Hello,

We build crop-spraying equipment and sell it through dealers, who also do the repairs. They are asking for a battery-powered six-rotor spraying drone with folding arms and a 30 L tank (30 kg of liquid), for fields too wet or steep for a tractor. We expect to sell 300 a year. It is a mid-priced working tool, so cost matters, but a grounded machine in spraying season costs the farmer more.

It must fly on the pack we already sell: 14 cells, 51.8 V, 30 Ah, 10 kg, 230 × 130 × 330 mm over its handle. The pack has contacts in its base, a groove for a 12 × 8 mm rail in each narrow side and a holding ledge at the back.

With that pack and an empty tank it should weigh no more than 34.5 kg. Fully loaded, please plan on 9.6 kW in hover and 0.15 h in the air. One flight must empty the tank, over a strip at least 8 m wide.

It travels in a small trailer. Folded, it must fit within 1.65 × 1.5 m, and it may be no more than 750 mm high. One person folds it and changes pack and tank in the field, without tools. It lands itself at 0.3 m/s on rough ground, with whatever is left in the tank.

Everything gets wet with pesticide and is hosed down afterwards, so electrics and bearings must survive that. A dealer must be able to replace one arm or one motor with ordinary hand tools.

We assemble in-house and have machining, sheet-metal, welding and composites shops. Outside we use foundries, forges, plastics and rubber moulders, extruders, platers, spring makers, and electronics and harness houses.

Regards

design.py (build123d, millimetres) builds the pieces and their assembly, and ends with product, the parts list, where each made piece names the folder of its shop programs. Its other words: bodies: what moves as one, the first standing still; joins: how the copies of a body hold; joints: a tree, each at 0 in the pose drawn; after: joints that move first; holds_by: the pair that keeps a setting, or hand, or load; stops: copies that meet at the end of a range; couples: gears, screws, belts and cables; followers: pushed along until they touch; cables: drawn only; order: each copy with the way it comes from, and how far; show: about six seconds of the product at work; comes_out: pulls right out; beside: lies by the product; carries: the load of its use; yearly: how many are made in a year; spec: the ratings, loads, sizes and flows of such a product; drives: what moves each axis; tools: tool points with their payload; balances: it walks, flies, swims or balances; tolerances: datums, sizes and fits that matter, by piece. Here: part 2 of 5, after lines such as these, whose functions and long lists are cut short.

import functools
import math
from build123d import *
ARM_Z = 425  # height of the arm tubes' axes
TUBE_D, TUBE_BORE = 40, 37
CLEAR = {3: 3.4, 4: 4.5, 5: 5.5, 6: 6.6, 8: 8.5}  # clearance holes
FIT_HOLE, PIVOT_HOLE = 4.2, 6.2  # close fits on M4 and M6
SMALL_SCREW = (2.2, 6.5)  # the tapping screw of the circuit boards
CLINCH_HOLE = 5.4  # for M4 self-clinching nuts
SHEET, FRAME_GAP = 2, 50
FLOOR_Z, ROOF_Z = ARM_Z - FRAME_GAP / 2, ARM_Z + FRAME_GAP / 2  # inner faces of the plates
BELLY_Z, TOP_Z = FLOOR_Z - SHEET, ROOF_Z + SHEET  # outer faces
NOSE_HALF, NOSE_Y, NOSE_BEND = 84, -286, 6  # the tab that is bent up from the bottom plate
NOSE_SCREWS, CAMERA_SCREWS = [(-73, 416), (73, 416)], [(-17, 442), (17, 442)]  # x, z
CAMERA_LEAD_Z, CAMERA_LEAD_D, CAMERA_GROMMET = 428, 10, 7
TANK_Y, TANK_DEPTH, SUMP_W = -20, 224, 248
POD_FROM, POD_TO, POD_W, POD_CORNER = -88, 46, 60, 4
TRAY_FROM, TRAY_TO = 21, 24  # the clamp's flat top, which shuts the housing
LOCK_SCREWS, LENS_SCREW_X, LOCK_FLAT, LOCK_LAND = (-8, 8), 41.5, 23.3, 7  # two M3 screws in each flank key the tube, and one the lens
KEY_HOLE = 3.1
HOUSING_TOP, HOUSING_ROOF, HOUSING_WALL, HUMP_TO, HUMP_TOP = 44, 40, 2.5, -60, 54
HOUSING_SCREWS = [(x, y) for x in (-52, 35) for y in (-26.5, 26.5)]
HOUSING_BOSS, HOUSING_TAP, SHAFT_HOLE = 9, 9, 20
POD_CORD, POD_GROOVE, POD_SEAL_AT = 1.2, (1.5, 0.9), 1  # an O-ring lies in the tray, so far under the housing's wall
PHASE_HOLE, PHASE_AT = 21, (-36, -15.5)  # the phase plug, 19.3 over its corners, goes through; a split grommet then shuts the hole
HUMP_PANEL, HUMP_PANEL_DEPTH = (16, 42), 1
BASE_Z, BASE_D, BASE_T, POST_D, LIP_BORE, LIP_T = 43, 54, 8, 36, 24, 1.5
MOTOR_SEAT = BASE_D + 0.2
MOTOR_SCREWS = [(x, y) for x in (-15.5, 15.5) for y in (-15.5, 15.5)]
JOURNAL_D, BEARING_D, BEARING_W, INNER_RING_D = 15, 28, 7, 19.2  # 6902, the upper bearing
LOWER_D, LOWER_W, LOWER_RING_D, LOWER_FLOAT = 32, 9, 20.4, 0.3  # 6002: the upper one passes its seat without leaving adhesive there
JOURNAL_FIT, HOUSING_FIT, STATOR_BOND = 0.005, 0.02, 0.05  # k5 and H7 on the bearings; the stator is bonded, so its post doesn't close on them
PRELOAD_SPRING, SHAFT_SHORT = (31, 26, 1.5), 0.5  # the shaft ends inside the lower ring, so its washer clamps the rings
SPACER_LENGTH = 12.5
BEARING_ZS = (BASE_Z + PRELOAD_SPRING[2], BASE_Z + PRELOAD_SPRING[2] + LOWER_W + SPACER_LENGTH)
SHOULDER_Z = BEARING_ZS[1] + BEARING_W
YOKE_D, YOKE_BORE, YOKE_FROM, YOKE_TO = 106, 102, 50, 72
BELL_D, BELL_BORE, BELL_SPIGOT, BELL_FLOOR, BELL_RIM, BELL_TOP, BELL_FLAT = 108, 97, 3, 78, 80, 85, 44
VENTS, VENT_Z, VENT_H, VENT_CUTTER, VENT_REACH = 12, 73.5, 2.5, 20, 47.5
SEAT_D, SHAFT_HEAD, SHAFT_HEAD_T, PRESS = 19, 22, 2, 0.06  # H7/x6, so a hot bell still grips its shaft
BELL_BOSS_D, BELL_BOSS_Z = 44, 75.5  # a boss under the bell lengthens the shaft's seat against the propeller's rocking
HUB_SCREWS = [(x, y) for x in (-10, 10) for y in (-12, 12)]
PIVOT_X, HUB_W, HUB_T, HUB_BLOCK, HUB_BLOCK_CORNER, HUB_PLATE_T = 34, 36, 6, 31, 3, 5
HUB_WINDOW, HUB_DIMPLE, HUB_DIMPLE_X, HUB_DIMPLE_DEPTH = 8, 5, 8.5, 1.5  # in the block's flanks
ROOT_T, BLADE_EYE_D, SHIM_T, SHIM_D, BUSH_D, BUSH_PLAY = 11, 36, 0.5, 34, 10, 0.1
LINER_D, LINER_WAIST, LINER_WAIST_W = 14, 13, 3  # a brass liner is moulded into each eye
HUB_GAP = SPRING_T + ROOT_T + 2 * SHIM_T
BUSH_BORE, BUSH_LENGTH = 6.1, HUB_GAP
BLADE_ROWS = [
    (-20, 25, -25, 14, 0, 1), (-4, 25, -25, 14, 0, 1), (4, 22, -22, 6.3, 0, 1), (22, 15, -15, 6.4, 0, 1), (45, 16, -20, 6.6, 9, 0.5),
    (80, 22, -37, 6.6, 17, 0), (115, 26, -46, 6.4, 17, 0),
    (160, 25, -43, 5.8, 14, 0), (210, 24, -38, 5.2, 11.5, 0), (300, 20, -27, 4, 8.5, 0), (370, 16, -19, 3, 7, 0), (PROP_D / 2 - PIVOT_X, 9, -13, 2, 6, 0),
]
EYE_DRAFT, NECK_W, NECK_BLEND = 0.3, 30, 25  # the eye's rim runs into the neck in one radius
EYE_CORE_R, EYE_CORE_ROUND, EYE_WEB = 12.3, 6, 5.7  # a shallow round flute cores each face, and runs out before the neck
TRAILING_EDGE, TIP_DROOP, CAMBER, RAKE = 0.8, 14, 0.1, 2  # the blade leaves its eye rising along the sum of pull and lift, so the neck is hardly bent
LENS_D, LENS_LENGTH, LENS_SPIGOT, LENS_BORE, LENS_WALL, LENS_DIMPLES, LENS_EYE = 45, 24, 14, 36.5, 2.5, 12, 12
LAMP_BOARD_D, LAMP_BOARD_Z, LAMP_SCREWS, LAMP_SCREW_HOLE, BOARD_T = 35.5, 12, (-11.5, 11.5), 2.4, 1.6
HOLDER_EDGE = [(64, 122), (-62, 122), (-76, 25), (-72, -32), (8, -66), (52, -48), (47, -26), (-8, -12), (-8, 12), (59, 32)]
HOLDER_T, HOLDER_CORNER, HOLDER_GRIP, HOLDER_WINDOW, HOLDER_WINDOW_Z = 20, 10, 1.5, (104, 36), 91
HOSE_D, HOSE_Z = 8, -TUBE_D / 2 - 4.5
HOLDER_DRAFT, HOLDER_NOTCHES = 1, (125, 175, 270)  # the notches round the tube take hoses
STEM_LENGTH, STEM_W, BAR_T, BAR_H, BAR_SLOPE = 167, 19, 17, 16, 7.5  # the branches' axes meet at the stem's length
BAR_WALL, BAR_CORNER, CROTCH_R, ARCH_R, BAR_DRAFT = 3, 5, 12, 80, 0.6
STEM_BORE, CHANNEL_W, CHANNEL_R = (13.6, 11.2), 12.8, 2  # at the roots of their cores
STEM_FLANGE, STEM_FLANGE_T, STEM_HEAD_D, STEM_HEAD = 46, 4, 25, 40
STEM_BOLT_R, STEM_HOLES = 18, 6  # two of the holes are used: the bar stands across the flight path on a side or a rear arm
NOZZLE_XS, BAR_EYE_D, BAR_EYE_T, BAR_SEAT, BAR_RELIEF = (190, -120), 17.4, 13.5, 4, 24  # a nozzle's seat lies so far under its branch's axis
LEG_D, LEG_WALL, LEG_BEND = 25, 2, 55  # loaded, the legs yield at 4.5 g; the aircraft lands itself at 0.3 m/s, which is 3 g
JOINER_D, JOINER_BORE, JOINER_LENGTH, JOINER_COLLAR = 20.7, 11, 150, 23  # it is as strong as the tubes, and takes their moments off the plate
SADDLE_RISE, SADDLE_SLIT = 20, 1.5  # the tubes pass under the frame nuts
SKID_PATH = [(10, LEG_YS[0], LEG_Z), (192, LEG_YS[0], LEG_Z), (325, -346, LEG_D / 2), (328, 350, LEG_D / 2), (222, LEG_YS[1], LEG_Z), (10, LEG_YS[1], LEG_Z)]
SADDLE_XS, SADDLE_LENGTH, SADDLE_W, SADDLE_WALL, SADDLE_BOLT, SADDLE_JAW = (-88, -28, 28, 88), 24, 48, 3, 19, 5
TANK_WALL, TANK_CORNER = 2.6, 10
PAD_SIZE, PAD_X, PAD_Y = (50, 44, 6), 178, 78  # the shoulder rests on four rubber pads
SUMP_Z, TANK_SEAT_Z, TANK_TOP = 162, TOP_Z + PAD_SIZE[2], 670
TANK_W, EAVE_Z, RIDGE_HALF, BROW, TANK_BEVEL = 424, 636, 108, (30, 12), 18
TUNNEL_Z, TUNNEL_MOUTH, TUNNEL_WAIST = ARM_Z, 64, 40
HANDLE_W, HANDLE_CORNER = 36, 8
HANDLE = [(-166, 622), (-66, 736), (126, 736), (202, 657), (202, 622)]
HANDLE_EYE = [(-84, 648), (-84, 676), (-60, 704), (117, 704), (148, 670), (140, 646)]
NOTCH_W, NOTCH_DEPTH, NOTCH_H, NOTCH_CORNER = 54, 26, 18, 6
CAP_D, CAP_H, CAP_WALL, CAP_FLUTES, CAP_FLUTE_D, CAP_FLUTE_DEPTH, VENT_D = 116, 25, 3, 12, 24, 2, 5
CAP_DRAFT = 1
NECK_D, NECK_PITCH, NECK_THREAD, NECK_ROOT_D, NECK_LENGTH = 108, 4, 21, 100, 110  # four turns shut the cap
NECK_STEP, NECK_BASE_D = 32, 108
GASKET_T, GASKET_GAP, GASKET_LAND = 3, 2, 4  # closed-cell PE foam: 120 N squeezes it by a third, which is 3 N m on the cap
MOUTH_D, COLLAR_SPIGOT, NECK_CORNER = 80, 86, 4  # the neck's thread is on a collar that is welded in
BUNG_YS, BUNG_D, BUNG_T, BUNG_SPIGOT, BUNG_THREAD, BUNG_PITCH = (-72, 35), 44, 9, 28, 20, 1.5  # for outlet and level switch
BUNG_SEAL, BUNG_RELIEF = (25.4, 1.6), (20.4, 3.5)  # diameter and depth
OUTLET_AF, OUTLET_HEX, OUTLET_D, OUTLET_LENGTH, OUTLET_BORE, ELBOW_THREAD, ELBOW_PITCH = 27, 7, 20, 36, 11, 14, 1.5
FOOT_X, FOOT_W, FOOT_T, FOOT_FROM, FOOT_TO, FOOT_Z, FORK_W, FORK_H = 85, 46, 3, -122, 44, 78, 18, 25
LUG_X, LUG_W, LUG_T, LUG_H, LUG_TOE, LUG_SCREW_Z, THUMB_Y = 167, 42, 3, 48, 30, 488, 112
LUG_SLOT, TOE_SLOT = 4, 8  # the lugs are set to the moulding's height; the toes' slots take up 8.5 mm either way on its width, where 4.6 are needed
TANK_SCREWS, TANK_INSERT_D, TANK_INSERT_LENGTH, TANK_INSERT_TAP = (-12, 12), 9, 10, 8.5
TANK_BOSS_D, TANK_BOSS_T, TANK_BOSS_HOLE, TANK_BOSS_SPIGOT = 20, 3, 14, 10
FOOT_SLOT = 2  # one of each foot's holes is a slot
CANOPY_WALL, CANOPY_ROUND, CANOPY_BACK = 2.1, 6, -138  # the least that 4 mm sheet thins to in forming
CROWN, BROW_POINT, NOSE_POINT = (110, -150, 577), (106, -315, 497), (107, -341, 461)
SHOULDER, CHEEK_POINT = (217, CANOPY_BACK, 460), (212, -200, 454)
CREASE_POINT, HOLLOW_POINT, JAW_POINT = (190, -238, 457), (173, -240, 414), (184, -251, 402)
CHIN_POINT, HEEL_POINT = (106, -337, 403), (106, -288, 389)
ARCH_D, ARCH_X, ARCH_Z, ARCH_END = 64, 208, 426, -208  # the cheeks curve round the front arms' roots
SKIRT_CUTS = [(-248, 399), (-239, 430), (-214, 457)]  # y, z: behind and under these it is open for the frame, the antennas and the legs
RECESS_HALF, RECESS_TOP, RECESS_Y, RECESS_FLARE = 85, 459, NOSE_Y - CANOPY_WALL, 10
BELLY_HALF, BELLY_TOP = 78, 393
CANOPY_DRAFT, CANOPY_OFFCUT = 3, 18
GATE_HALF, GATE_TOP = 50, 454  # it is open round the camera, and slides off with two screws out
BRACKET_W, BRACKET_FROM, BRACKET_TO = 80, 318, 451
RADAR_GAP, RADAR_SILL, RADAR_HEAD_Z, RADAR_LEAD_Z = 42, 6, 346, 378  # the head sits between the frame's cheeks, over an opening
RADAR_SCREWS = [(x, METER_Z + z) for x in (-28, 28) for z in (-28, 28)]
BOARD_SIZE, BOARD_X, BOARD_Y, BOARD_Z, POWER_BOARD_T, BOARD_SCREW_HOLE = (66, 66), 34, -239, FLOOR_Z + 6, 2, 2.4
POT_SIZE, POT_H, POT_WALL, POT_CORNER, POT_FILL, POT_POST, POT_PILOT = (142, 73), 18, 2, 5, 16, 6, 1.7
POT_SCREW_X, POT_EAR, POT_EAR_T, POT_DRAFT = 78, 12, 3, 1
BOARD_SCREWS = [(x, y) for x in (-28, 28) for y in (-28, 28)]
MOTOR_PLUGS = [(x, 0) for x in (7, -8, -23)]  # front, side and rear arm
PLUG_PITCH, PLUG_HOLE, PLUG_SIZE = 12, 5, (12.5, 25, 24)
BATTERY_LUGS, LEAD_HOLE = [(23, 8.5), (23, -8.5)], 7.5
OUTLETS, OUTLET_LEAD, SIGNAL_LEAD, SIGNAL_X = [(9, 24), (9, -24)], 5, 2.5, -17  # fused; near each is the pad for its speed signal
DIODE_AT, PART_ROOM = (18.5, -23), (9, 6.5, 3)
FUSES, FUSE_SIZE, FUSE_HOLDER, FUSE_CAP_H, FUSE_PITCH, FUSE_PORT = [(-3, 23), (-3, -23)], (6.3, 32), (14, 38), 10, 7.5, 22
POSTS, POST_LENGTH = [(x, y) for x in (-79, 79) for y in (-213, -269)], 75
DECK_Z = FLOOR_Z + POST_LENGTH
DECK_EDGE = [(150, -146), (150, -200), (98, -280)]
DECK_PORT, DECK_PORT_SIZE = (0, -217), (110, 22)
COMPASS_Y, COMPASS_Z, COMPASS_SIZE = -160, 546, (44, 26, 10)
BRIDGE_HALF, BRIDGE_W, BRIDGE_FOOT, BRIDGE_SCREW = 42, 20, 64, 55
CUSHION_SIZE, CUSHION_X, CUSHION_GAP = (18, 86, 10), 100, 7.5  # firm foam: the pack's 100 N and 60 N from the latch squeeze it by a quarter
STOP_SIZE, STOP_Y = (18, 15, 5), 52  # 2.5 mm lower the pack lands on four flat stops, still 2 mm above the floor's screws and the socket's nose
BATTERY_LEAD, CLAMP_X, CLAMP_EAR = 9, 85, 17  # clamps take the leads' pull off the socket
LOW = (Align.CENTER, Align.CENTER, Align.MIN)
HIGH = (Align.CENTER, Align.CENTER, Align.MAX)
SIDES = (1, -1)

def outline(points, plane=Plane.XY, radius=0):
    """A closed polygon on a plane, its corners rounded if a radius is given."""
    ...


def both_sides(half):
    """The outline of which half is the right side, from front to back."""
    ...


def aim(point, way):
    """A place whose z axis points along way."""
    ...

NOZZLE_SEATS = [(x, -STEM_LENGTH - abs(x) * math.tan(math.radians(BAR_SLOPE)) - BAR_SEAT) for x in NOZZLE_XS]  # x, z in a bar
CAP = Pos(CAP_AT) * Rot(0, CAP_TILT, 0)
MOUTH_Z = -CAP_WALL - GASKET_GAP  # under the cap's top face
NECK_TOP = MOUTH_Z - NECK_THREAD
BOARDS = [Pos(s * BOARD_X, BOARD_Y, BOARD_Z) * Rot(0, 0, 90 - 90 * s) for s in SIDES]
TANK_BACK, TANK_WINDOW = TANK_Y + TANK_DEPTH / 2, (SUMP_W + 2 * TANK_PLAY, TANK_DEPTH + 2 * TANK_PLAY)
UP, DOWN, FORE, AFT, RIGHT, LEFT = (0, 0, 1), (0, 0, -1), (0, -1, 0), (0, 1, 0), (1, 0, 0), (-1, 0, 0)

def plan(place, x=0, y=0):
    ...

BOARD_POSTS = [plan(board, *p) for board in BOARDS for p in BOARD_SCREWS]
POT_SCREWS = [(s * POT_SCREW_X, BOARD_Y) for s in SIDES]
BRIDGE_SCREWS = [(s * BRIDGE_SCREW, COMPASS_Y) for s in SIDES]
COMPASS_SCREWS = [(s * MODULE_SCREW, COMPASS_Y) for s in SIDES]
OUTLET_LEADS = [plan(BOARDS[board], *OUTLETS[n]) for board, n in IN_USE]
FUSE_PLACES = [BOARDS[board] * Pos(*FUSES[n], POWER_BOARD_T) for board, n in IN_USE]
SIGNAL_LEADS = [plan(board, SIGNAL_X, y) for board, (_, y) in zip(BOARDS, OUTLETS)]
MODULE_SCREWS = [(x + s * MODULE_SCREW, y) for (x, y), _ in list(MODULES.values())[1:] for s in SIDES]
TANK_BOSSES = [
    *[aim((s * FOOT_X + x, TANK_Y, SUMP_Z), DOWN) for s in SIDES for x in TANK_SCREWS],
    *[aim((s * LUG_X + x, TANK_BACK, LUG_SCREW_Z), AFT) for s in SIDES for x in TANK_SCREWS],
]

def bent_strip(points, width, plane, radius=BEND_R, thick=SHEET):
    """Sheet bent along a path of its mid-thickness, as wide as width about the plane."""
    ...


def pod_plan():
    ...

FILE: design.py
def housing_pocket():
    with BuildSketch() as pocket:
        with Locations(((POD_FROM + POD_TO) / 2, 0)):
            Rectangle(POD_TO - POD_FROM - 2 * HOUSING_WALL, POD_W - 2 * HOUSING_WALL)
        with Locations(*HOUSING_SCREWS):
            Circle(HOUSING_BOSS / 2, mode=Mode.SUBTRACT)
        fillet(pocket.vertices().filter_by(lambda v: POD_FROM + 5 < v.X < HOUSING_SCREWS[-1][0]), 4.5)
        with Locations((HOUSING_SCREWS[-1][0], 0)):
            Rectangle(POD_W, POD_W, align=(Align.MIN, Align.CENTER), mode=Mode.SUBTRACT)
            RectangleRounded(2 * (POD_TO - HOUSING_WALL - HOUSING_SCREWS[-1][0]), 2 * HOUSING_SCREWS[-1][1] - HOUSING_BOSS, 4.5)
        fillet(pocket.vertices().group_by(Axis.X)[0], 4.5)
    return pocket.sketch


def round_pocket(by):
    """A line round the housing's hollow, so far outside it."""
    return housing_pocket().face().outer_wire().offset_2d(by)


def pod_groove():
    return Face(round_pocket(POD_SEAL_AT + POD_GROOVE[0] / 2), [round_pocket(POD_SEAL_AT - POD_GROOVE[0] / 2)])


def hump_pocket():
    with BuildSketch() as pocket:
        with Locations(((POD_FROM + HUMP_TO) / 2, 0)):
            RectangleRounded(HUMP_TO - POD_FROM - 2 * HOUSING_WALL, POD_W - 2 * HOUSING_WALL, 6.5)
    return pocket.sketch


def hump_panel():
    with BuildSketch() as panel:
        with Locations(((POD_FROM + HUMP_TO) / 2, 0)):
            RectangleRounded(*HUMP_PANEL, 4.5)
    return panel.sketch


def make_controller_housing():
    with BuildPart() as housing:
        extrude(Pos(0, 0, TRAY_TO) * pod_plan(), HUMP_TOP - TRAY_TO)
        with Locations((HUMP_TO, 0, HOUSING_TOP)):
            Box(POD_TO - POD_FROM, 2 * POD_W, HUMP_TOP, align=(Align.MIN, Align.CENTER, Align.MIN), mode=Mode.SUBTRACT)
        extrude(Pos(0, 0, TRAY_TO) * housing_pocket(), HOUSING_ROOF - TRAY_TO, dir=UP, mode=Mode.SUBTRACT)
        extrude(Pos(0, 0, TRAY_TO) * hump_pocket(), HUMP_TOP - HOUSING_WALL - TRAY_TO, dir=UP, mode=Mode.SUBTRACT)
        extrude(Pos(0, 0, HUMP_TOP) * hump_panel(), HUMP_PANEL_DEPTH, dir=DOWN, mode=Mode.SUBTRACT)
        with Locations((0, 0, HOUSING_TOP)):
            CounterBoreHole(SHAFT_HOLE / 2, MOTOR_SEAT / 2, HOUSING_TOP - BASE_Z)
        with Locations(*MOTOR_SCREWS):
            Hole(CLEAR[4] / 2)
        with Locations(PHASE_AT):
            Hole(PHASE_HOLE / 2)
        with Locations(*[(x, y, TRAY_TO) for x, y in HOUSING_SCREWS]):
            Hole(3 / 2, HOUSING_TAP)  # M3
    return housing.part


BASE_TOP = SHOULDER_Z + LIP_T
POST_R, BEARING_SEAT_R, LOWER_SEAT_R = (POST_D - STATOR_BOND) / 2, (BEARING_D + HOUSING_FIT) / 2, (LOWER_D + HOUSING_FIT) / 2
LOWER_SEAT_TOP = BEARING_ZS[0] + LOWER_W + LOWER_FLOAT
BASE_OUTSIDE = [(POST_D / 2 - 0.5, BASE_TOP), (POST_R, BASE_TOP - 1), (POST_R, BASE_Z + BASE_T), (BASE_D / 2, BASE_Z + BASE_T),
    (BASE_D / 2, BASE_Z + 0.4), (BASE_D / 2 - 0.4, BASE_Z)]
BASE_INSIDE = [
    (LOWER_D / 2 + 0.4, BASE_Z), (LOWER_SEAT_R, BASE_Z + 0.4), (LOWER_SEAT_R, LOWER_SEAT_TOP), (BEARING_D / 2 + 0.4, LOWER_SEAT_TOP),
    (BEARING_SEAT_R, LOWER_SEAT_TOP + 0.4), (BEARING_SEAT_R, SHOULDER_Z), (LIP_BORE / 2, SHOULDER_Z), (LIP_BORE / 2, BASE_TOP),
]


def make_motor_base():
    with BuildPart() as base:
        revolve(outline([*BASE_OUTSIDE, *BASE_INSIDE], Plane.XZ), Axis.Z)
        with Locations(*MOTOR_SCREWS):
            Hole(4 / 2)  # M4
    return base.part


def ring(outer, inner, height):
    with BuildPart() as part:
        Cylinder(outer / 2, height, align=LOW)
        Hole(inner / 2)
    return part.part


SPACER_D, SPACER_BORE = 18.5, JOURNAL_D + 0.1  # it touches the inner rings only


def make_bearing_spacer():
    return ring(SPACER_D, SPACER_BORE, SPACER_LENGTH)


SHAFT_END, SHAFT_TOP, SHAFT_TAP = BEARING_ZS[0] + SHAFT_SHORT, BELL_TOP + SHAFT_HEAD_T, 14
JOURNAL_R, SEAT_R = (JOURNAL_D + JOURNAL_FIT) / 2, (SEAT_D + PRESS) / 2
SHAFT_OUTSIDE = [
    (JOURNAL_R - 0.5, SHAFT_END), (JOURNAL_R, SHAFT_END + 0.5), (JOURNAL_R, SHOULDER_Z), (SEAT_R - 0.4, SHOULDER_Z), (SEAT_R, SHOULDER_Z + 1),
    (SEAT_R, BELL_TOP), (SHAFT_HEAD / 2, BELL_TOP), (SHAFT_HEAD / 2, SHAFT_TOP - 0.4), (SHAFT_HEAD / 2 - 0.4, SHAFT_TOP),
]


def make_motor_shaft():
    with BuildPart() as shaft:
        revolve(outline([(0, SHAFT_END), *SHAFT_OUTSIDE, (0, SHAFT_TOP)], Plane.XZ), Axis.Z)
        Hole(6 / 2, SHAFT_END + SHAFT_TAP + 4)  # M6
    return shaft.part


BELL_FOOT = YOKE_TO - BELL_SPIGOT
SPIGOT_R = YOKE_BORE / 2 - 0.03
BELL_SKIRT = [(SPIGOT_R - 0.4, BELL_FOOT), (SPIGOT_R, BELL_FOOT + 0.4), (SPIGOT_R, YOKE_TO), (BELL_D / 2, YOKE_TO)]
BELL_CROWN = [(BELL_D / 2, BELL_RIM - 1), (BELL_D / 2 - 1, BELL_RIM), (BELL_FLAT / 2, BELL_TOP)]
BELL_INSIDE = [
    (BELL_BORE / 2, BELL_FOOT), (BELL_BORE / 2, BELL_FLOOR), (BELL_BOSS_D / 2, BELL_FLOOR), (BELL_BOSS_D / 2, BELL_BOSS_Z),
    (SEAT_D / 2, BELL_BOSS_Z), (SEAT_D / 2, BELL_TOP),
]


def make_motor_bell():
    with BuildPart() as bell:
        revolve(outline([*BELL_SKIRT, *BELL_CROWN, *reversed(BELL_INSIDE)], Plane.XZ), Axis.Z)
        with BuildSketch(Plane.XY.offset(VENT_Z)):
            with PolarLocations(VENT_REACH + VENT_CUTTER / 2, VENTS):
                Circle(VENT_CUTTER / 2)
        extrude(amount=VENT_H, mode=Mode.SUBTRACT)
        with Locations(*HUB_SCREWS):
            Hole(4 / 2)  # M4
    return bell.part


def hub_plan():
    with BuildSketch() as sketch:
        SlotCenterToCenter(2 * PIVOT_X, HUB_W)
    return sketch.sketch


def hub_block():
    with BuildSketch() as sketch:
        RectangleRounded(HUB_BLOCK, HUB_W, HUB_BLOCK_CORNER)
    return sketch.sketch


HUB_PIVOTS, HUB_BORE = [(-PIVOT_X, 0), (PIVOT_X, 0)], 16
HUB_PILOT, HUB_PILOT_DEPTH = SHAFT_HEAD + 0.1, SHAFT_HEAD_T + 0.5  # on the shaft's head
HUB_MIDDLE = HUB_T + HUB_GAP / 2
HUB_DIMPLES = [aim((t * HUB_DIMPLE_X, s * HUB_W / 2, HUB_MIDDLE), (0, s, 0)) for s in SIDES for t in SIDES]


def make_hub():
    with BuildPart() as hub:
        extrude(hub_plan(), HUB_T)
        extrude(hub_block(), HUB_T + HUB_GAP)
        Hole(HUB_BORE / 2)
        Hole(HUB_PILOT / 2, HUB_PILOT_DEPTH)
        with Locations(*HUB_SCREWS):
            Hole(CLEAR[4] / 2)
        with Locations(*HUB_PIVOTS):
            Hole(6 / 2)  # M6
        with Locations(aim((0, 0, HUB_MIDDLE), AFT)):
            Hole(HUB_WINDOW / 2)
        with Locations(*HUB_DIMPLES):
            Hole(HUB_DIMPLE / 2, HUB_DIMPLE_DEPTH)
    return hub.part


SINK_D = 9.2


def make_hub_plate():
    with BuildPart() as plate:
        extrude(hub_plan(), HUB_PLATE_T)
        with Locations(*[(x, y, HUB_PLATE_T) for x, y in HUB_SCREWS]):
            CounterSinkHole(CLEAR[4] / 2, SINK_D / 2, counter_sink_angle=90)
        with Locations(*HUB_PIVOTS):
            Hole(PIVOT_HOLE / 2)
    return plate.part


def make_pivot_bush():
    return ring(BUSH_D - BUSH_PLAY, BUSH_BORE, BUSH_LENGTH)


def make_blade_washer():
    return ring(SHIM_D, BUSH_D + 0.2, SHIM_T)


LINER_HALF = [(LINER_D / 2, ROOT_T / 2), (LINER_D / 2, LINER_WAIST_W / 2), (LINER_WAIST / 2, LINER_WAIST_W / 2)]
LINER_OUTSIDE = [*LINER_HALF, *[(r, -z) for r, z in reversed(LINER_HALF)]]


def make_blade_liner():
    with BuildPart() as liner:
        revolve(outline([(BUSH_D / 2, ROOT_T / 2), *LINER_OUTSIDE, (BUSH_D / 2, -ROOT_T / 2)], Plane.XZ), Axis.Z)
    return liner.part


def blade_stations(count=41):
    """The rows at steps that grow evenly toward the tip, their corners eased: a loft through uneven sections bulges."""
    first, last = BLADE_ROWS[0][0], BLADE_ROWS[-1][0]

    def between(x):
        a, b = next(pair for pair in zip(BLADE_ROWS, BLADE_ROWS[1:]) if x <= pair[1][0] + 1e-6)
        return [u + (v - u) * (x - a[0]) / (b[0] - a[0]) for u, v in zip(a, b)]

    rows = [between(first + (last - first) * t * (0.4 + 0.6 * t)) for t in (k / (count - 1) for k in range(count))]
    eased = [[(u + 2 * v + w) / 4 for u, v, w in zip(*three)] for three in zip(rows[1:], rows[2:], rows[3:])]
    return [*rows[:2], *eased, rows[-1]]


def droop(x):
    span = BLADE_ROWS[-1][0] - BLADE_EYE_D / 2
    out, rise = max(x - BLADE_EYE_D / 2, 0) / span, span * math.tan(math.radians(RAKE))
    return (TIP_DROOP + rise) * out ** 2 - rise * out


def aerofoil(x, lead, trail, thick, pitch, full, hand):
    """A blade section, sheared to its pitch so that it leaves the mould. full: 1 an oval neck, 0 a cambered aerofoil."""
    slope, points = math.tan(math.radians(pitch)), []
    for k in range(-10, 11):
        u = (1 - math.cos(math.pi * k / 10)) / 2
        foil, oval = 2.6 * math.sqrt(u) * (1 - u), math.sqrt(1 - (2 * u - 1) ** 6)
        half = (thick - TRAILING_EDGE) / 2 * (foil * (1 - full) + full * oval) + TRAILING_EDGE / 2 * math.sqrt(u)
        y = lead + (trail - lead) * u
        camber = (1 - full) * CAMBER * (lead - trail) * u * (1 - u)
        points.append((x, hand * y, slope * y + camber + math.copysign(half, k) - droop(x)))
    skin = Edge.make_spline([Vector(p) for p in points], parameters=list(range(len(points))))
    return Wire([skin, Edge.make_line(points[-1], points[0])])


def eye_scrap(z):
    """What lies outside the eye's rim and its blends into the neck, so far from the parting."""
    rim, centre_y, draft = BLADE_EYE_D / 2, NECK_W / 2 + NECK_BLEND, EYE_DRAFT * abs(z) / (ROOT_T / 2)
    centre = Vector(math.sqrt((rim + NECK_BLEND) ** 2 - centre_y ** 2), centre_y)
    meet, end = centre.normalized() * (rim - draft), centre + Vector(NECK_BLEND + draft, 0)
    with BuildSketch(Plane.XY.offset(z)) as scrap:
        with BuildLine():
            ThreePointArc(meet, (draft - rim, 0), (meet.X, -meet.Y))
            for s in SIDES:
                ThreePointArc((meet.X, s * meet.Y), (centre.X, s * (NECK_W / 2 - draft)), (end.X, s * end.Y))
            Polyline(end, (-2 * rim, end.Y), (-2 * rim, -end.Y), (end.X, -end.Y))
        make_face()
    return scrap.sketch


def blade(hand):
    """Eye, neck and aerofoil are one smooth body, with no step between them."""
    face = ROOT_T / 2
    with BuildPart() as part:
        add(Solid.make_loft([aerofoil(*row, hand) for row in blade_stations()]))
        with Locations(*[aim((0, 0, s * face), (0, 0, s)) for s in SIDES]):
            Box(BLADE_EYE_D, 2 * BLADE_EYE_D, face, align=LOW, mode=Mode.SUBTRACT)
        loft([eye_scrap(z) for z in (-ROOT_T, 0, ROOT_T)], ruled=True, mode=Mode.SUBTRACT)
        with Locations(*[(0, 0, s * (EYE_WEB / 2 + EYE_CORE_ROUND)) for s in SIDES]):
            Torus(EYE_CORE_R, EYE_CORE_ROUND, mode=Mode.SUBTRACT)
        revolve(outline([(0, face), *LINER_OUTSIDE, (0, -face)], Plane.XZ), Axis.Z, mode=Mode.SUBTRACT)
    return part.part


def make_ccw_blade():
    return blade(1)


def make_cw_blade():
    return blade(-1)


def lens_body(stock=0):
    """The moulding has stock, with draft, on its spigot."""
    draft = math.tan(math.radians(1))
    roof = LENS_LENGTH - LENS_WALL
    wall = [
        (LENS_BORE / 2, -LENS_SPIGOT), (TUBE_D / 2 + stock / 2, -LENS_SPIGOT), (TUBE_D / 2 + stock, 0), (LENS_D / 2, 0),
        (LENS_D / 2 - LENS_LENGTH * draft, LENS_LENGTH - 1.5),
        (LENS_D / 2 - 2, LENS_LENGTH), (0, LENS_LENGTH), (0, roof), (LENS_BORE / 2 - 0.4, roof),
    ]
    with BuildPart() as lens:
        revolve(outline(wall, Plane.XZ), Axis.Z)
        with Locations(*[(x, 0, LAMP_BOARD_Z) for x in LAMP_SCREWS]):
            Cone(2.4, 2.6, roof - LAMP_BOARD_Z, align=LOW)
        fillet(lens.edges().filter_by(GeomType.CIRCLE).filter_by_position(Axis.Z, roof - 0.01, roof + 0.01), 0.7)
        with Locations(*[(x, 0, LAMP_BOARD_Z) for x in LAMP_SCREWS]):
            Cone(0.9, 0.8, roof - LAMP_BOARD_Z, align=LOW, mode=Mode.SUBTRACT)
        with Locations((0, 0, LENS_LENGTH)):
            with PolarLocations(LENS_D / 2 - 4, LENS_DIMPLES):
                Cone(1.1, 1.3, 1.2, align=HIGH, mode=Mode.SUBTRACT)
            Cone(LENS_EYE / 2 - 0.6, LENS_EYE / 2, 0.6, align=HIGH, mode=Mode.SUBTRACT)
    return lens.part


LENS_KEY = (0, TUBE_D / 2, LENS_SCREW_X - POD_TO)


def make_lamp_lens():
    with BuildPart() as lens:
        add(lens_body())
        with Locations(aim(LENS_KEY, AFT)):
            Hole(KEY_HOLE / 2, 3)
    return lens.part


def make_lamp_board():
    with BuildPart() as board:
        Cylinder(LAMP_BOARD_D / 2, BOARD_T, align=LOW)
        with Locations(*[(x, 0) for x in LAMP_SCREWS]):
            Hole(LAMP_SCREW_HOLE / 2)
    return board.part

def make_blade_holder():
    lean = HOLDER_T * math.tan(math.radians(HOLDER_DRAFT))
    seat, notch = (TUBE_D - HOLDER_GRIP) / 2, HOSE_D / 2 + 1.5
    with BuildPart() as holder:
        with BuildSketch():
            add(outline(HOLDER_EDGE, radius=HOLDER_CORNER))
            with Locations((0, HOLDER_WINDOW_Z)):
                RectangleRounded(*HOLDER_WINDOW, HOLDER_CORNER / 2, mode=Mode.SUBTRACT)
        extrude(amount=HOLDER_T, dir=UP, taper=HOLDER_DRAFT)
        Cone(seat, seat + lean, HOLDER_T, align=LOW, mode=Mode.SUBTRACT)
        with Locations(*[Rot(0, 0, angle) * Pos(-HOSE_Z - 1.5, 0) for angle in HOLDER_NOTCHES]):
            Cone(notch, notch + lean, HOLDER_T, align=LOW, mode=Mode.SUBTRACT)
    return holder.part


# ---- Spray bar ----
FLANGE_HOLES, BAR_LEAN = PolarLocations(STEM_BOLT_R, STEM_HOLES).local_locations, math.tan(math.radians(BAR_DRAFT))
BAR_FOOT, CROTCH_TOP, CORES_MEET = -STEM_LENGTH - 4 * BAR_H, BAR_H - STEM_LENGTH, -STEM_LENGTH / 2


def flange_under(y):
    """The level of the flange's underside, which is drafted both ways from the parting."""
    return abs(y) * BAR_LEAN - STEM_FLANGE_T


def on_branch(x, above):
    """The point so far above a branch's axis."""
    return x, above - STEM_LENGTH - abs(x) * math.tan(math.radians(BAR_SLOPE))


def bar_side(inset, top):
    """The Y from the front, so far inside its stem and its branches' backs, and filled in underneath."""
    half, back = STEM_W / 2 - inset, BAR_H / 2 - inset
    long, short = [[(s * half, top), on_branch(s * half, back), on_branch(x + s * BAR_H, back), (x + s * BAR_H, BAR_FOOT)] for s, x in zip(SIDES, NOZZLE_XS)]
    with BuildSketch(Plane.XZ) as side:
        Polygon(*short, *reversed(long), align=None)
        fillet(side.vertices().filter_by(lambda v: abs(v.X) < STEM_W and v.Y < top - 1), CROTCH_R + inset)
    return side.sketch


def bar_underside():
    """All under the channels' rims, which arch at the crotch and are relieved to a level seat for each nozzle."""
    long, short = [
        [on_branch(x - s * BAR_RELIEF, -BAR_H / 2), (x - s * (BAR_RELIEF - 2 * BAR_SEAT), z), (x + s * BAR_H, z), (x + s * BAR_H, BAR_FOOT)]
        for s, (x, z) in zip(SIDES, NOZZLE_SEATS)
    ]
    with BuildPart() as room:
        with BuildSketch(Plane.XZ) as side:
            Polygon(*reversed(long), on_branch(0, -BAR_H / 2), *short, align=None)
            fillet(side.vertices().sort_by(Axis.Y)[-1], ARCH_R)
        extrude(amount=BAR_T, both=True)
    return room.part


def drafted_core(size, corner, root, tip):
    """A core of rounded section that narrows from the level of its root to that of its tip."""
    with BuildPart() as core:
        for z, less in ((root, 0), (tip, abs(tip - root) * BAR_LEAN)):
            with BuildSketch(Plane.XY.offset(z)):
                RectangleRounded(size[0] - 2 * less, size[1] - 2 * less, corner - less)
        loft(ruled=True)
    return core.part


def bar_lower_core():
    """The room in both channels, in the stem's lower half and in the eyes."""
    channel = (NOZZLE_XS[0] - NOZZLE_XS[1] - CLEAR[8] - 2 * BAR_WALL, CHANNEL_W)
    with BuildPart() as core:
        with Locations((sum(NOZZLE_XS) / 2, 0)):
            add(drafted_core(channel, BAR_WALL, BAR_FOOT, CROTCH_TOP))
        extrude(bar_side(BAR_WALL - 0.3, 0), BAR_T, both=True, mode=Mode.INTERSECT)
        roof = core.edges().filter_by_position(Axis.Z, -STEM_LENGTH - 2 * BAR_H, CROTCH_TOP - 1)
        fillet(roof.filter_by(lambda edge: abs(edge.center().Y) > 1 or abs(edge.center().X) > ARCH_R), CHANNEL_R)
        add(drafted_core(STEM_BORE, BAR_WALL, -STEM_LENGTH, CORES_MEET))
        for x, z in NOZZLE_SEATS:
            with Locations((x, 0, z)):
                Cone(CLEAR[8] / 2 + BAR_EYE_T * BAR_LEAN, CLEAR[8] / 2, BAR_EYE_T, align=LOW)
    return core.part


def bar_upper_core():
    """The room in the stem's head and upper half, and the flange's holes."""
    hollow, deep = STEM_HEAD_D / 2 - BAR_WALL, STEM_HEAD - BAR_WALL
    with BuildPart() as core:
        Cone(hollow - deep * BAR_LEAN, hollow, deep, align=HIGH)
        add(drafted_core(STEM_BORE, BAR_WALL, -deep, CORES_MEET))
        with Locations(*FLANGE_HOLES):
            Cylinder(CLEAR[4] / 2, STEM_FLANGE_T, align=HIGH)
    return core.part


def make_spray_bar():
    with BuildPart() as bar:
        extrude(bar_side(0, -STEM_FLANGE_T), BAR_T / 2, both=True, taper=BAR_DRAFT)
        flanks = bar.faces().filter_by(Plane.XZ).edges()
        fillet(flanks.filter_by_position(Axis.Z, -STEM_LENGTH - BAR_H, -STEM_HEAD), BAR_CORNER)
        for s, (x, z) in zip(SIDES, NOZZLE_SEATS):
            split(bisect_by=Plane((x, 0, 0), z_dir=(s, 0, 0)), keep=Keep.BOTTOM)
            with Locations((x, 0, z)):
                Cylinder(BAR_EYE_D / 2, BAR_EYE_T, align=LOW)
        add(bar_underside(), mode=Mode.SUBTRACT)
        rim = flange_under(STEM_FLANGE / 2)
        head = [(STEM_FLANGE / 2 - 1, rim), (STEM_HEAD_D / 2, rim), (STEM_HEAD_D / 2, 2 - STEM_HEAD), (BAR_T / 2 - 1, -STEM_HEAD - 3)]
        with BuildSketch(Plane.XZ) as section:
            Polygon((0, 0), (STEM_FLANGE / 2 - 1, 0), *head, (0, -STEM_HEAD - 3), align=None)
            fillet(section.vertices().filter_by(lambda v: v.X == STEM_HEAD_D / 2), BAR_WALL / 2)
        revolve(axis=Axis.Z)
        with BuildPart():
            Cylinder(STEM_FLANGE / 2, STEM_FLANGE_T, align=HIGH)
            for s in SIDES:
                split(bisect_by=Plane((0, 0, -STEM_FLANGE_T), z_dir=(0, -s * BAR_LEAN, 1)))
        add([bar_lower_core(), bar_upper_core()], mode=Mode.SUBTRACT)
    return bar.part


# ---- Landing gear ----
def skid_path(side):
    return [(side * x, y, z) for x, y, z in SKID_PATH]


def skid(side):
    points = skid_path(side)
    with BuildPart() as part:
        with BuildLine() as path:
            add(bent_path(points, LEG_BEND))
        with BuildSketch(Plane(points[0], z_dir=(side, 0, 0))):
            Circle(LEG_D / 2)
            Circle(LEG_D / 2 - LEG_WALL, mode=Mode.SUBTRACT)
        sweep(path=path.line)
    return part.part


def bent_path(points, radius):
    """Straights and arcs through corners that lie in no one plane."""
    points, edges = [Vector(p) for p in points], []
    start = points[0]
    for a, b, c in zip(points, points[1:], points[2:]):
        into, out = (b - a).normalized(), (c - b).normalized()
        back = radius * math.tan(math.radians(into.get_angle(out)) / 2)
        edges += [Edge.make_line(start, b - into * back), Edge.make_tangent_arc(b - into * back, into, b + out * back)]
        start = b + out * back
    return Wire([*edges, Edge.make_line(start, points[-1])])


def make_right_skid():
    return skid(1)


def make_left_skid():
    return skid(-1)


JOINER_HALF = [
    (JOINER_LENGTH / 2, JOINER_D / 2 - 1), (JOINER_LENGTH / 2 - 1, JOINER_D / 2), (SKID_PATH[0][0], JOINER_D / 2), (SKID_PATH[0][0], JOINER_COLLAR / 2),
]


def make_leg_joiner():
    with BuildPart() as joiner:
        revolve(outline(both_sides([(JOINER_LENGTH / 2, JOINER_BORE / 2), *JOINER_HALF])), Axis.X)
    return joiner.part


def saddle_section():
    with BuildSketch() as section:
        Circle(LEG_D / 2 + SADDLE_WALL)
        with Locations((0, SADDLE_RISE)):
            Rectangle(SADDLE_W, SADDLE_RISE + SADDLE_JAW, align=(Align.CENTER, Align.MAX))
            Rectangle(LEG_D, 2 * (SADDLE_RISE - LEG_D / 2 - SADDLE_WALL), mode=Mode.SUBTRACT)
        fillet(section.vertices().filter_by(lambda v: abs(v.Y) > 0.1), 1)
        Circle(LEG_D / 2, mode=Mode.SUBTRACT)
    return section.sketch


def make_leg_saddle():
    with BuildPart() as saddle:
        extrude(Plane.YZ * saddle_section(), SADDLE_LENGTH / 2, both=True)
        with Locations((0, SADDLE_W / 2, 0)):
            Box(SADDLE_LENGTH, SADDLE_W - LEG_D + 4, SADDLE_SLIT, mode=Mode.SUBTRACT)
        with Locations(*[(0, s * SADDLE_BOLT) for s in SIDES]):
            Hole(CLEAR[4] / 2)
    return saddle.part


# ---- Tank ----
MIDDLE = Plane.XZ.offset(-TANK_Y)  # the mould's parting


@functools.cache
def tank_body():
    """The tank's outside."""
    half_depth = TANK_DEPTH / 2
    with BuildPart() as shoulder:
        extrude(outline(both_sides([(TANK_W / 2, TANK_SEAT_Z), (TANK_W / 2, EAVE_Z), (RIDGE_HALF, TANK_TOP)]), MIDDLE), half_depth, both=True)
        roof = shoulder.edges().filter_by(lambda e: e.center().Z > EAVE_Z and abs(abs(e.center().Y - TANK_Y) - half_depth) < 0.01)
        for edge in roof:
            side, along = math.copysign(1, edge.center().Y - TANK_Y), edge.tangent_at(0)
            up = Vector(-along.Z, 0, along.X) * math.copysign(1, along.X)
            split(bisect_by=Plane(edge.center() - up * BROW[1], z_dir=up * BROW[0] + Vector(0, side * BROW[1], 0)), keep=Keep.BOTTOM)
        for s in SIDES:
            for t in SIDES:
                split(bisect_by=Plane((s * (TANK_W / 2 - TANK_BEVEL), TANK_Y + t * half_depth, 0), z_dir=(s, t, 0)), keep=Keep.BOTTOM)
        fillet(shoulder.edges(), TANK_CORNER)
    with BuildPart() as sump:
        extrude(outline(both_sides([(SUMP_W / 2, SUMP_Z), (SUMP_W / 2, TANK_SEAT_Z + 4 * TANK_CORNER)]), MIDDLE), half_depth, both=True)
        fillet(sump.edges(), TANK_CORNER)
        with BuildPart(mode=Mode.SUBTRACT) as notch:
            with Locations((0, TANK_Y - half_depth, SUMP_Z)):
                Box(NOTCH_W, 2 * NOTCH_DEPTH, 2 * NOTCH_H)
            fillet(notch.edges(), NOTCH_CORNER)
        rim = sump.edges().filter_by(lambda e: abs(e.center().X) <= NOTCH_W / 2 + 0.01 and e.center().Y < TANK_Y and e.center().Z <= SUMP_Z + NOTCH_H + 0.01)
        fillet(rim.filter_by(lambda e: e.center().Z < SUMP_Z + 0.01 or e.center().Y < TANK_Y - half_depth + 0.01), NOTCH_CORNER - 1)
    with BuildPart() as handle:
        extrude(outline(HANDLE, MIDDLE), HANDLE_W / 2, both=True)
        fillet(handle.edges().filter_by(Axis.Y).filter_by(lambda e: e.center().Z > EAVE_Z), 2 * HANDLE_CORNER)
        extrude(outline(HANDLE_EYE, MIDDLE, HANDLE_CORNER), HANDLE_W, both=True, mode=Mode.SUBTRACT)
        fillet(handle.edges().filter_by(lambda e: abs(abs(e.center().Y - TANK_Y) - HANDLE_W / 2) < 0.01), HANDLE_CORNER - 1)
    with BuildPart() as neck:
        step, rise = NECK_TOP - NECK_STEP, NECK_BASE_D - NECK_ROOT_D
        flank = [(NECK_ROOT_D / 2, NECK_TOP), (NECK_ROOT_D / 2, step + rise), (NECK_BASE_D / 2, step), (NECK_BASE_D / 2, -NECK_LENGTH)]
        revolve(outline([(0, NECK_TOP), *flank, (0, -NECK_LENGTH)], Plane.XZ), Axis.Z)
        fillet(neck.edges().filter_by(GeomType.CIRCLE).filter_by_position(Axis.Z, step - 1, 0), NECK_CORNER)
    with BuildPart() as body:
        add([shoulder.part, sump.part, handle.part, CAP * neck.part])
        tunnel = [(0, half_depth), (TUNNEL_MOUTH / 2, half_depth), (TUNNEL_WAIST / 2, 0), (TUNNEL_MOUTH / 2, -half_depth), (0, -half_depth)]
        revolve(outline(tunnel, Plane((0, TANK_Y, TUNNEL_Z))), Axis((0, TANK_Y, TUNNEL_Z), AFT), mode=Mode.SUBTRACT)
        fillet(body.edges().filter_by(GeomType.CIRCLE).filter_by(lambda e: abs(2 * e.radius - TUNNEL_MOUTH) < 0.01), TANK_CORNER)
    return body.part


@functools.cache
def tank_room():
    with BuildPart() as room:
        add(tank_body())
        offset(amount=-TANK_WALL)
    return room.part


def make_tank():
    with BuildPart() as tank:
        add(tank_body())
        add(tank_room(), mode=Mode.SUBTRACT)
        with Locations(CAP * Pos(0, 0, NECK_TOP)):
            Hole(COLLAR_SPIGOT / 2, 2 * TANK_WALL)
        with Locations(*[(0, y, SUMP_Z) for y in BUNG_YS]):
            Hole(BUNG_SPIGOT / 2, 2 * TANK_WALL)
        with Locations(*TANK_BOSSES):
            Hole(TANK_BOSS_HOLE / 2, 2 * TANK_WALL)
    return tank.part


COLLAR_FOOT = NECK_TOP - TANK_WALL - 0.4
COLLAR_OUTSIDE = [(COLLAR_SPIGOT / 2 - 0.5, COLLAR_FOOT), (COLLAR_SPIGOT / 2 - 0.1, COLLAR_FOOT + 1), (COLLAR_SPIGOT / 2 - 0.1, NECK_TOP),
    (NECK_D / 2, NECK_TOP)]
COLLAR_THREAD = [(NECK_D / 2, MOUTH_Z - 2), (NECK_D / 2 - 2, MOUTH_Z)]
LAND_R = NECK_D / 2 - 2 - GASKET_LAND
COLLAR_INSIDE = [(LAND_R, MOUTH_Z), (MOUTH_D / 2, MOUTH_Z - LAND_R + MOUTH_D / 2)]


def make_filler_collar():
    with BuildPart() as collar:
        revolve(outline([*COLLAR_OUTSIDE, *COLLAR_THREAD, *COLLAR_INSIDE, (MOUTH_D / 2, COLLAR_FOOT)], Plane.XZ), Axis.Z)
    return collar.part


CAP_TOP, CAP_CROWN_R, CAP_BOSS_R = 3, 38, 11  # the top rises in two steps, and its underside follows them


def make_filler_cap():
    lean = CAP_H * math.tan(math.radians(CAP_DRAFT))
    steps = [(CAP_BOSS_R, CAP_TOP), (CAP_BOSS_R + 1, CAP_TOP / 2), (CAP_CROWN_R, CAP_TOP / 2), (CAP_CROWN_R + 1, 0)]
    skirt = [(CAP_D / 2 - lean, 0), (CAP_D / 2, -CAP_H), (NECK_D / 2, -CAP_H), (NECK_D / 2, -CAP_WALL)]
    with BuildPart() as cap:
        with BuildSketch(Plane.XZ) as section:
            Polygon((0, CAP_TOP), *steps, *skirt, *[(r - 2, z - CAP_WALL) for r, z in reversed(steps)], (0, CAP_TOP - CAP_WALL), align=None)
            fillet(section.vertices().sort_by_distance(skirt[0])[0], CAP_WALL)
        revolve(axis=Axis.Z)
        with Locations((0, 0, -CAP_H)), PolarLocations(CAP_D / 2 - CAP_FLUTE_DEPTH + CAP_FLUTE_D / 2, CAP_FLUTES, 180 / CAP_FLUTES):
            Cone(CAP_FLUTE_D / 2, CAP_FLUTE_D / 2 + lean, CAP_H, align=LOW, mode=Mode.SUBTRACT)
        Hole(VENT_D / 2)
    return cap.part


def make_cap_gasket():
    return ring(NECK_D + 0.6, MOUTH_D + 2, GASKET_T)  # squeezed into the cap, so it stays there


TETHER_T, TETHER_D, TETHER_EYE = 3, 114, 62
TETHER_BORE = NECK_ROOT_D - 1  # stretched onto the neck


def make_tether_ring():
    with BuildPart() as tether:
        with BuildSketch():
            Circle(TETHER_D / 2)
            with Locations((-TETHER_EYE + 5, 0)):
                SlotCenterToCenter(10, 14)
            Circle(TETHER_BORE / 2, mode=Mode.SUBTRACT)
            with Locations((-TETHER_EYE, 0)):
                Circle(2.5, mode=Mode.SUBTRACT)
        extrude(amount=TETHER_T)
    return tether.part


BUNG_TOP = TANK_WALL + 0.4
BUNG_OUTSIDE = [(BUNG_SPIGOT / 2 - 0.5, BUNG_TOP), (BUNG_SPIGOT / 2 - 0.1, BUNG_TOP - 1), (BUNG_SPIGOT / 2 - 0.1, 0), (BUNG_D / 2, 0),
    (BUNG_D / 2, -BUNG_T + 1), (BUNG_D / 2 - 1, -BUNG_T)]
BUNG_RECESS = [(BUNG_SEAL[0] / 2, -BUNG_T), *[(d / 2, BUNG_SEAL[1] - BUNG_T) for d in (BUNG_SEAL[0], BUNG_RELIEF[0])],
    (BUNG_RELIEF[0] / 2, BUNG_RELIEF[1] - BUNG_T)]
BUNG_INSIDE = [*BUNG_RECESS, (BUNG_THREAD / 2, BUNG_RELIEF[1] - BUNG_T), (BUNG_THREAD / 2, BUNG_TOP)]


def make_tank_bung():
    with BuildPart() as bung:
        revolve(outline([*BUNG_OUTSIDE, *BUNG_INSIDE], Plane.XZ), Axis.Z)
    return bung.part


OUTLET_TOP, ELBOW_DEPTH = BUNG_T + BUNG_TOP, 12


def make_outlet():
    with BuildPart() as outlet:
        revolve(outline([(0, 0), (BUNG_THREAD / 2, 0), (BUNG_THREAD / 2, OUTLET_TOP - 1), (BUNG_THREAD / 2 - 1, OUTLET_TOP), (0, OUTLET_TOP)], Plane.XZ),
            Axis.Z)
        with BuildSketch():
            RegularPolygon(OUTLET_AF / 2, 6, major_radius=False)
        extrude(amount=-OUTLET_HEX)
        Cylinder(OUTLET_D / 2, OUTLET_LENGTH, align=HIGH)
        Hole(OUTLET_BORE / 2)
        with Locations((0, 0, -OUTLET_LENGTH)):
            Hole(ELBOW_THREAD / 2, ELBOW_DEPTH + 4)  # M14 x 1.5
    return outlet.part


FOOT_TOP, LUG_BACK = SUMP_Z - TANK_BOSS_T, TANK_BACK + TANK_BOSS_T


def make_tank_foot():
    front, back, top = FOOT_FROM + FOOT_T / 2, FOOT_TO - FOOT_T / 2, FOOT_TOP - FOOT_T / 2
    with BuildPart() as foot:
        add(bent_strip([(front, FOOT_Z), (front, top), (back, top), (back, FOOT_Z)], FOOT_W, Plane.YZ, FOOT_T + 1, FOOT_T))
        extrude(Plane.XZ * fork_sketch(FOOT_Z), -2 * FOOT_FROM, both=True, mode=Mode.SUBTRACT)
        with BuildSketch(Plane.XY.offset(FOOT_TOP)):
            with Locations((TANK_SCREWS[0], TANK_Y)):
                Circle(CLEAR[5] / 2)
            with Locations((TANK_SCREWS[1], TANK_Y)):
                SlotCenterToCenter(FOOT_SLOT, CLEAR[5])
        extrude(amount=-FOOT_T, mode=Mode.SUBTRACT)
    return foot.part


def fork_sketch(tip):
    with BuildSketch() as fork:
        Polygon((-FORK_W / 2 - 3, tip), (FORK_W / 2 + 3, tip), (FORK_W / 2 - 2, tip + FORK_H), (-FORK_W / 2 + 2, tip + FORK_H), align=None)
        fillet(fork.vertices().group_by(Axis.Y)[-1], FORK_W / 2 - 2)
    return fork.sketch


def make_tank_lug():
    back, floor = LUG_BACK + LUG_T / 2, TOP_Z + LUG_T / 2
    with BuildPart() as lug:
        add(bent_strip([(back, TOP_Z + LUG_H), (back, floor), (TANK_BACK + LUG_TOE, floor)], LUG_W, Plane.YZ, LUG_T + 1, LUG_T))
        with BuildSketch(Plane.XY.offset(TOP_Z)):
            with Locations((0, THUMB_Y)):
                SlotCenterToCenter(TOE_SLOT, CLEAR[4])
        extrude(amount=LUG_T, mode=Mode.SUBTRACT)
        with BuildSketch(Plane.XZ.offset(-back)):
            with Locations(*[(x, LUG_SCREW_Z) for x in TANK_SCREWS]):
                SlotCenterToCenter(LUG_SLOT, CLEAR[5], rotation=90)
        extrude(amount=LUG_T, both=True, mode=Mode.SUBTRACT)
    return lug.part


def rubber_pad(size):
    with BuildPart() as pad:
        with BuildSketch():
            RectangleRounded(size[0], size[1], 4)
        extrude(amount=size[2])
    return pad.part


def make_tank_pad():
    return rubber_pad(PAD_SIZE)


def make_battery_cushion():
    return rubber_pad(CUSHION_SIZE)


def make_battery_stop():
    with BuildPart() as stop:
        Box(*STOP_SIZE, align=LOW)
    return stop.part


# ---- Canopy ----
def facet(a, b, c, by):
    """The plane through three corners, looking outward, set in by so much."""
    a, b, c = Vector(a), Vector(b), Vector(c)
    normal = (b - a).cross(c - a).normalized()
    if normal.dot(a - Vector(0, -200, ARM_Z)) < 0:
        normal = -normal
    return Plane(a - normal * by, z_dir=normal)


@functools.cache
def canopy_body(wall=0):
    """The canopy's outside, or with a wall its inside, before it is trimmed: a sharp core, grown to round its edges."""
    back = CANOPY_BACK + CANOPY_OFFCUT
    draft = math.tan(math.radians(CANOPY_DRAFT))
    level = lambda p: (0, p[1], p[2])
    plumb = lambda p: (p[0], p[1], p[2] - 50)
    aft = lambda p, rise: (p[0], p[1] + 100, p[2] + 100 * rise)
    placed = lambda corners, side: facet(*[(side * x, y, z) for x, y, z in corners], CANOPY_ROUND)
    facets = [
        (CROWN, aft(CROWN, draft), level(CROWN)), (CROWN, BROW_POINT, level(CROWN)), (BROW_POINT, NOSE_POINT, level(NOSE_POINT)),
        (NOSE_POINT, CHIN_POINT, level(CHIN_POINT)), (CHIN_POINT, HEEL_POINT, level(HEEL_POINT)), (HEEL_POINT, aft(HEEL_POINT, -draft), level(HEEL_POINT)),
        (CROWN, BROW_POINT, CHEEK_POINT), (BROW_POINT, NOSE_POINT, CREASE_POINT), (SHOULDER, CHEEK_POINT, plumb(SHOULDER)),
        (NOSE_POINT, JAW_POINT, CHIN_POINT), (CHIN_POINT, JAW_POINT, HEEL_POINT),
    ]
    with BuildPart() as core:
        with Locations((0, back, ARM_Z)):
            Box(600, 300, 500, align=(Align.CENTER, Align.MAX, Align.CENTER))
        for corners in facets:
            for side in SIDES[: 1 if any(p[0] == 0 for p in corners) else 2]:
                split(bisect_by=placed(corners, side), keep=Keep.BOTTOM)
        for side in SIDES:
            with BuildPart(mode=Mode.SUBTRACT):  # the cheek's hollow
                with Locations((0, NOSE_Y, ARM_Z)):
                    Box(700, 500, 500)
                for corner in (CREASE_POINT, JAW_POINT):
                    split(bisect_by=placed((NOSE_POINT, corner, HOLLOW_POINT), side), keep=Keep.TOP)
    with BuildPart() as recess:
        ends = []
        for y in (RECESS_Y + CANOPY_ROUND, RECESS_Y - 70):
            grow, flare = (CANOPY_ROUND + (RECESS_Y - y) * lean for lean in (draft, math.tan(math.radians(RECESS_FLARE))))
            with BuildSketch(Plane.XZ.offset(-y)) as end:
                with Locations((0, RECESS_TOP - 3 + grow)):
                    RectangleRounded(2 * (RECESS_HALF + flare), 120, 3 + grow, align=(Align.CENTER, Align.MAX))
            ends.append(end.sketch)
        loft(ends)
    with BuildPart() as channel:
        ends = []
        for y in (RECESS_Y - 10, back + 20):
            top = BELLY_TOP + CANOPY_ROUND - (y - RECESS_Y) * draft
            half = BELLY_HALF + CANOPY_ROUND / 2 - (y - RECESS_Y) * draft
            ends.append(outline(both_sides([(half + 30, top - 24), (half, top)]), Plane.XZ.offset(-y)))
        loft(ends)
    with BuildPart() as body:
        add(core.part)
        add(recess.part, mode=Mode.SUBTRACT)
        add(channel.part, mode=Mode.SUBTRACT)
        offset(amount=CANOPY_ROUND - wall)
    return body.part


def make_canopy():
    with BuildPart() as canopy:
        add(canopy_body())
        add(canopy_body(CANOPY_WALL), mode=Mode.SUBTRACT)
        split(bisect_by=Plane.XZ.offset(-CANOPY_BACK), keep=Keep.TOP)
        with Locations(*[(0, y, z) for y, z in SKIRT_CUTS]):
            Box(600, 200, 200, align=(Align.CENTER, Align.MIN, Align.MAX), mode=Mode.SUBTRACT)
        with Locations(*[aim((s * ARCH_X, ARCH_END, ARCH_Z), FORE) for s in SIDES]):
            Cylinder(ARCH_D / 2, ARCH_END - NOSE_Y, align=LOW, mode=Mode.SUBTRACT)
        with Locations((0, RECESS_Y, GATE_TOP)):
            Box(2 * GATE_HALF, 200, 200, align=HIGH, mode=Mode.SUBTRACT)
        with Locations(*[aim((x, RECESS_Y, z), FORE) for x, z in NOSE_SCREWS]):
            Hole(CLEAR[4] / 2, 2 * CANOPY_WALL)
    return canopy.part


def make_sensor_bracket():
    edge = [(RADAR_GAP / 2, BRACKET_FROM), (BRACKET_W / 2, BRACKET_FROM), (BRACKET_W / 2, BRACKET_TO)]
    with BuildPart() as bracket:
        extrude(outline(both_sides([(RADAR_GAP / 2, RADAR_HEAD_Z), *edge]), radius=4), SHEET, dir=UP)
        with Locations(*CAMERA_SCREWS):
            Hole(CLEAR[4] / 2)
        with Locations(*RADAR_SCREWS):
            Hole(CLEAR[3] / 2)
        with Locations((0, CAMERA_LEAD_Z)):
            Hole(CAMERA_LEAD_D / 2)
    return bracket.part


# ---- Electronics and battery bay ----
def make_deck():
    with BuildPart() as deck:
        with BuildSketch():
            add(outline(both_sides(DECK_EDGE[::-1]), radius=8))
            with Locations(DECK_PORT):
                SlotOverall(*DECK_PORT_SIZE, mode=Mode.SUBTRACT)
        extrude(amount=SHEET, dir=UP)
        with Locations(*POSTS):
            Hole(CLEAR[4] / 2)
        with Locations(*MODULE_SCREWS):
            Hole(CLEAR[3] / 2)
        with Locations(*BRIDGE_SCREWS):
            Hole(CLINCH_HOLE / 2)
        with Locations(plan(FUSE_PLACES[2])):
            Hole(FUSE_PORT / 2)  # the pumps' fuses lie under the cables' port
    return deck.part


def make_compass_bridge():
    leg, top, foot = BRIDGE_HALF - SHEET / 2, COMPASS_Z - SHEET / 2, DECK_Z + 1.5 * SHEET
    half = [(leg, top), (leg, foot), (BRIDGE_FOOT, foot)]
    with BuildPart() as bridge:
        add(bent_strip([*[(-x, z) for x, z in reversed(half)], *half], BRIDGE_W, Plane.XZ.offset(-COMPASS_Y)))
        with Locations(*[(x, y, foot) for x, y in BRIDGE_SCREWS]):
            Hole(CLEAR[4] / 2)
        with Locations(*[(x, y, top) for x, y in COMPASS_SCREWS]):
            Hole(CLEAR[3] / 2)
    return bridge.part


def make_distribution_board():
    with BuildPart() as board:
        with BuildSketch():
            RectangleRounded(*BOARD_SIZE, 3)
        extrude(amount=POWER_BOARD_T)
        with Locations(*BOARD_SCREWS):
            Hole(BOARD_SCREW_HOLE / 2)
        with Locations(*BATTERY_LUGS):
            Hole(LEAD_HOLE / 2)
        with Locations(*[(x, y + s * PLUG_PITCH / 2) for x, y in MOTOR_PLUGS for s in SIDES]):
            Hole(PLUG_HOLE / 2)
    return board.part


def pot_block(inset, low, high, draft):
    """The tray's plan, so far set in, from one level to another; it narrows upward by its draft."""
    with BuildPart() as block:
        for z, less in ((low, inset), (high, inset + (high - low) * math.tan(math.radians(draft)))):
            with BuildSketch(Plane.XY.offset(FLOOR_Z + z)):
                with Locations((0, BOARD_Y)):
                    RectangleRounded(*[size - 2 * less for size in POT_SIZE], POT_CORNER - less)
        loft(ruled=True)
    return block.part


def pot_room(top):
    with BuildPart() as room:
        add(pot_block(POT_WALL + 0.3, POT_WALL, top, -POT_DRAFT))
        fillet(room.edges().group_by(Axis.Z)[0], POT_WALL / 2)
        with Locations(*[(x, y, FLOOR_Z) for x, y in BOARD_POSTS]):
            Cone(POT_POST / 2 + 0.1, POT_POST / 2, BOARD_Z - FLOOR_Z, align=LOW, mode=Mode.SUBTRACT)
    return room.part


def make_board_tray():
    with BuildPart() as tray:
        add(pot_block(0, 0, POT_H, POT_DRAFT))
        with BuildSketch(Plane.XY.offset(FLOOR_Z)):
            with Locations((0, BOARD_Y)):
                SlotCenterToCenter(2 * POT_SCREW_X, POT_EAR)
        extrude(amount=POT_EAR_T)
        add(pot_room(POT_H), mode=Mode.SUBTRACT)
        with Locations(*[(x, y, BOARD_Z) for x, y in BOARD_POSTS]):
            Hole(POT_PILOT / 2, BOARD_Z - FLOOR_Z - 1)
        with Locations(*[(x, y, FLOOR_Z) for x, y in POT_SCREWS]):
            Hole(CLEAR[4] / 2)
    return tray.part

def make_potting():
    """It fills the tray over every pad and joint; only the plugs, the fuse holders and the leads stand out of it."""
    top = BOARD_Z + POWER_BOARD_T
    leads = [
        *[(plan(board, *lug), BATTERY_LEAD) for board in BOARDS for lug in BATTERY_LUGS],
        *[(at, OUTLET_LEAD) for at in OUTLET_LEADS], *[(at, SIGNAL_LEAD) for at in SIGNAL_LEADS],
        *[(plan(place), FUSE_HOLDER[0]) for place in FUSE_PLACES],
    ]
    with BuildPart() as potting:
        add(pot_room(POT_FILL))
        for board in BOARDS:
            with BuildSketch(Plane(board)):
                RectangleRounded(*BOARD_SIZE, 3)
            extrude(amount=POWER_BOARD_T, mode=Mode.SUBTRACT)
            with Locations(*[board * Pos(x, y, POWER_BOARD_T) for x, y in MOTOR_PLUGS]):
                add(make_motor_plug(), mode=Mode.SUBTRACT)
            with Locations(board * Pos(*DIODE_AT, POWER_BOARD_T)):
                Box(*PART_ROOM, align=LOW, mode=Mode.SUBTRACT)  # the diode
        for at, d in leads:
            with Locations((*at, top)):
                Cylinder(d / 2, POT_FILL, align=LOW, mode=Mode.SUBTRACT)
        with Locations(*[(x, y, top) for x, y in BOARD_POSTS]):
            add(tapping_screw(*SMALL_SCREW), mode=Mode.SUBTRACT)
    return potting.part


CRADLE_WINDOW = (70, 90)
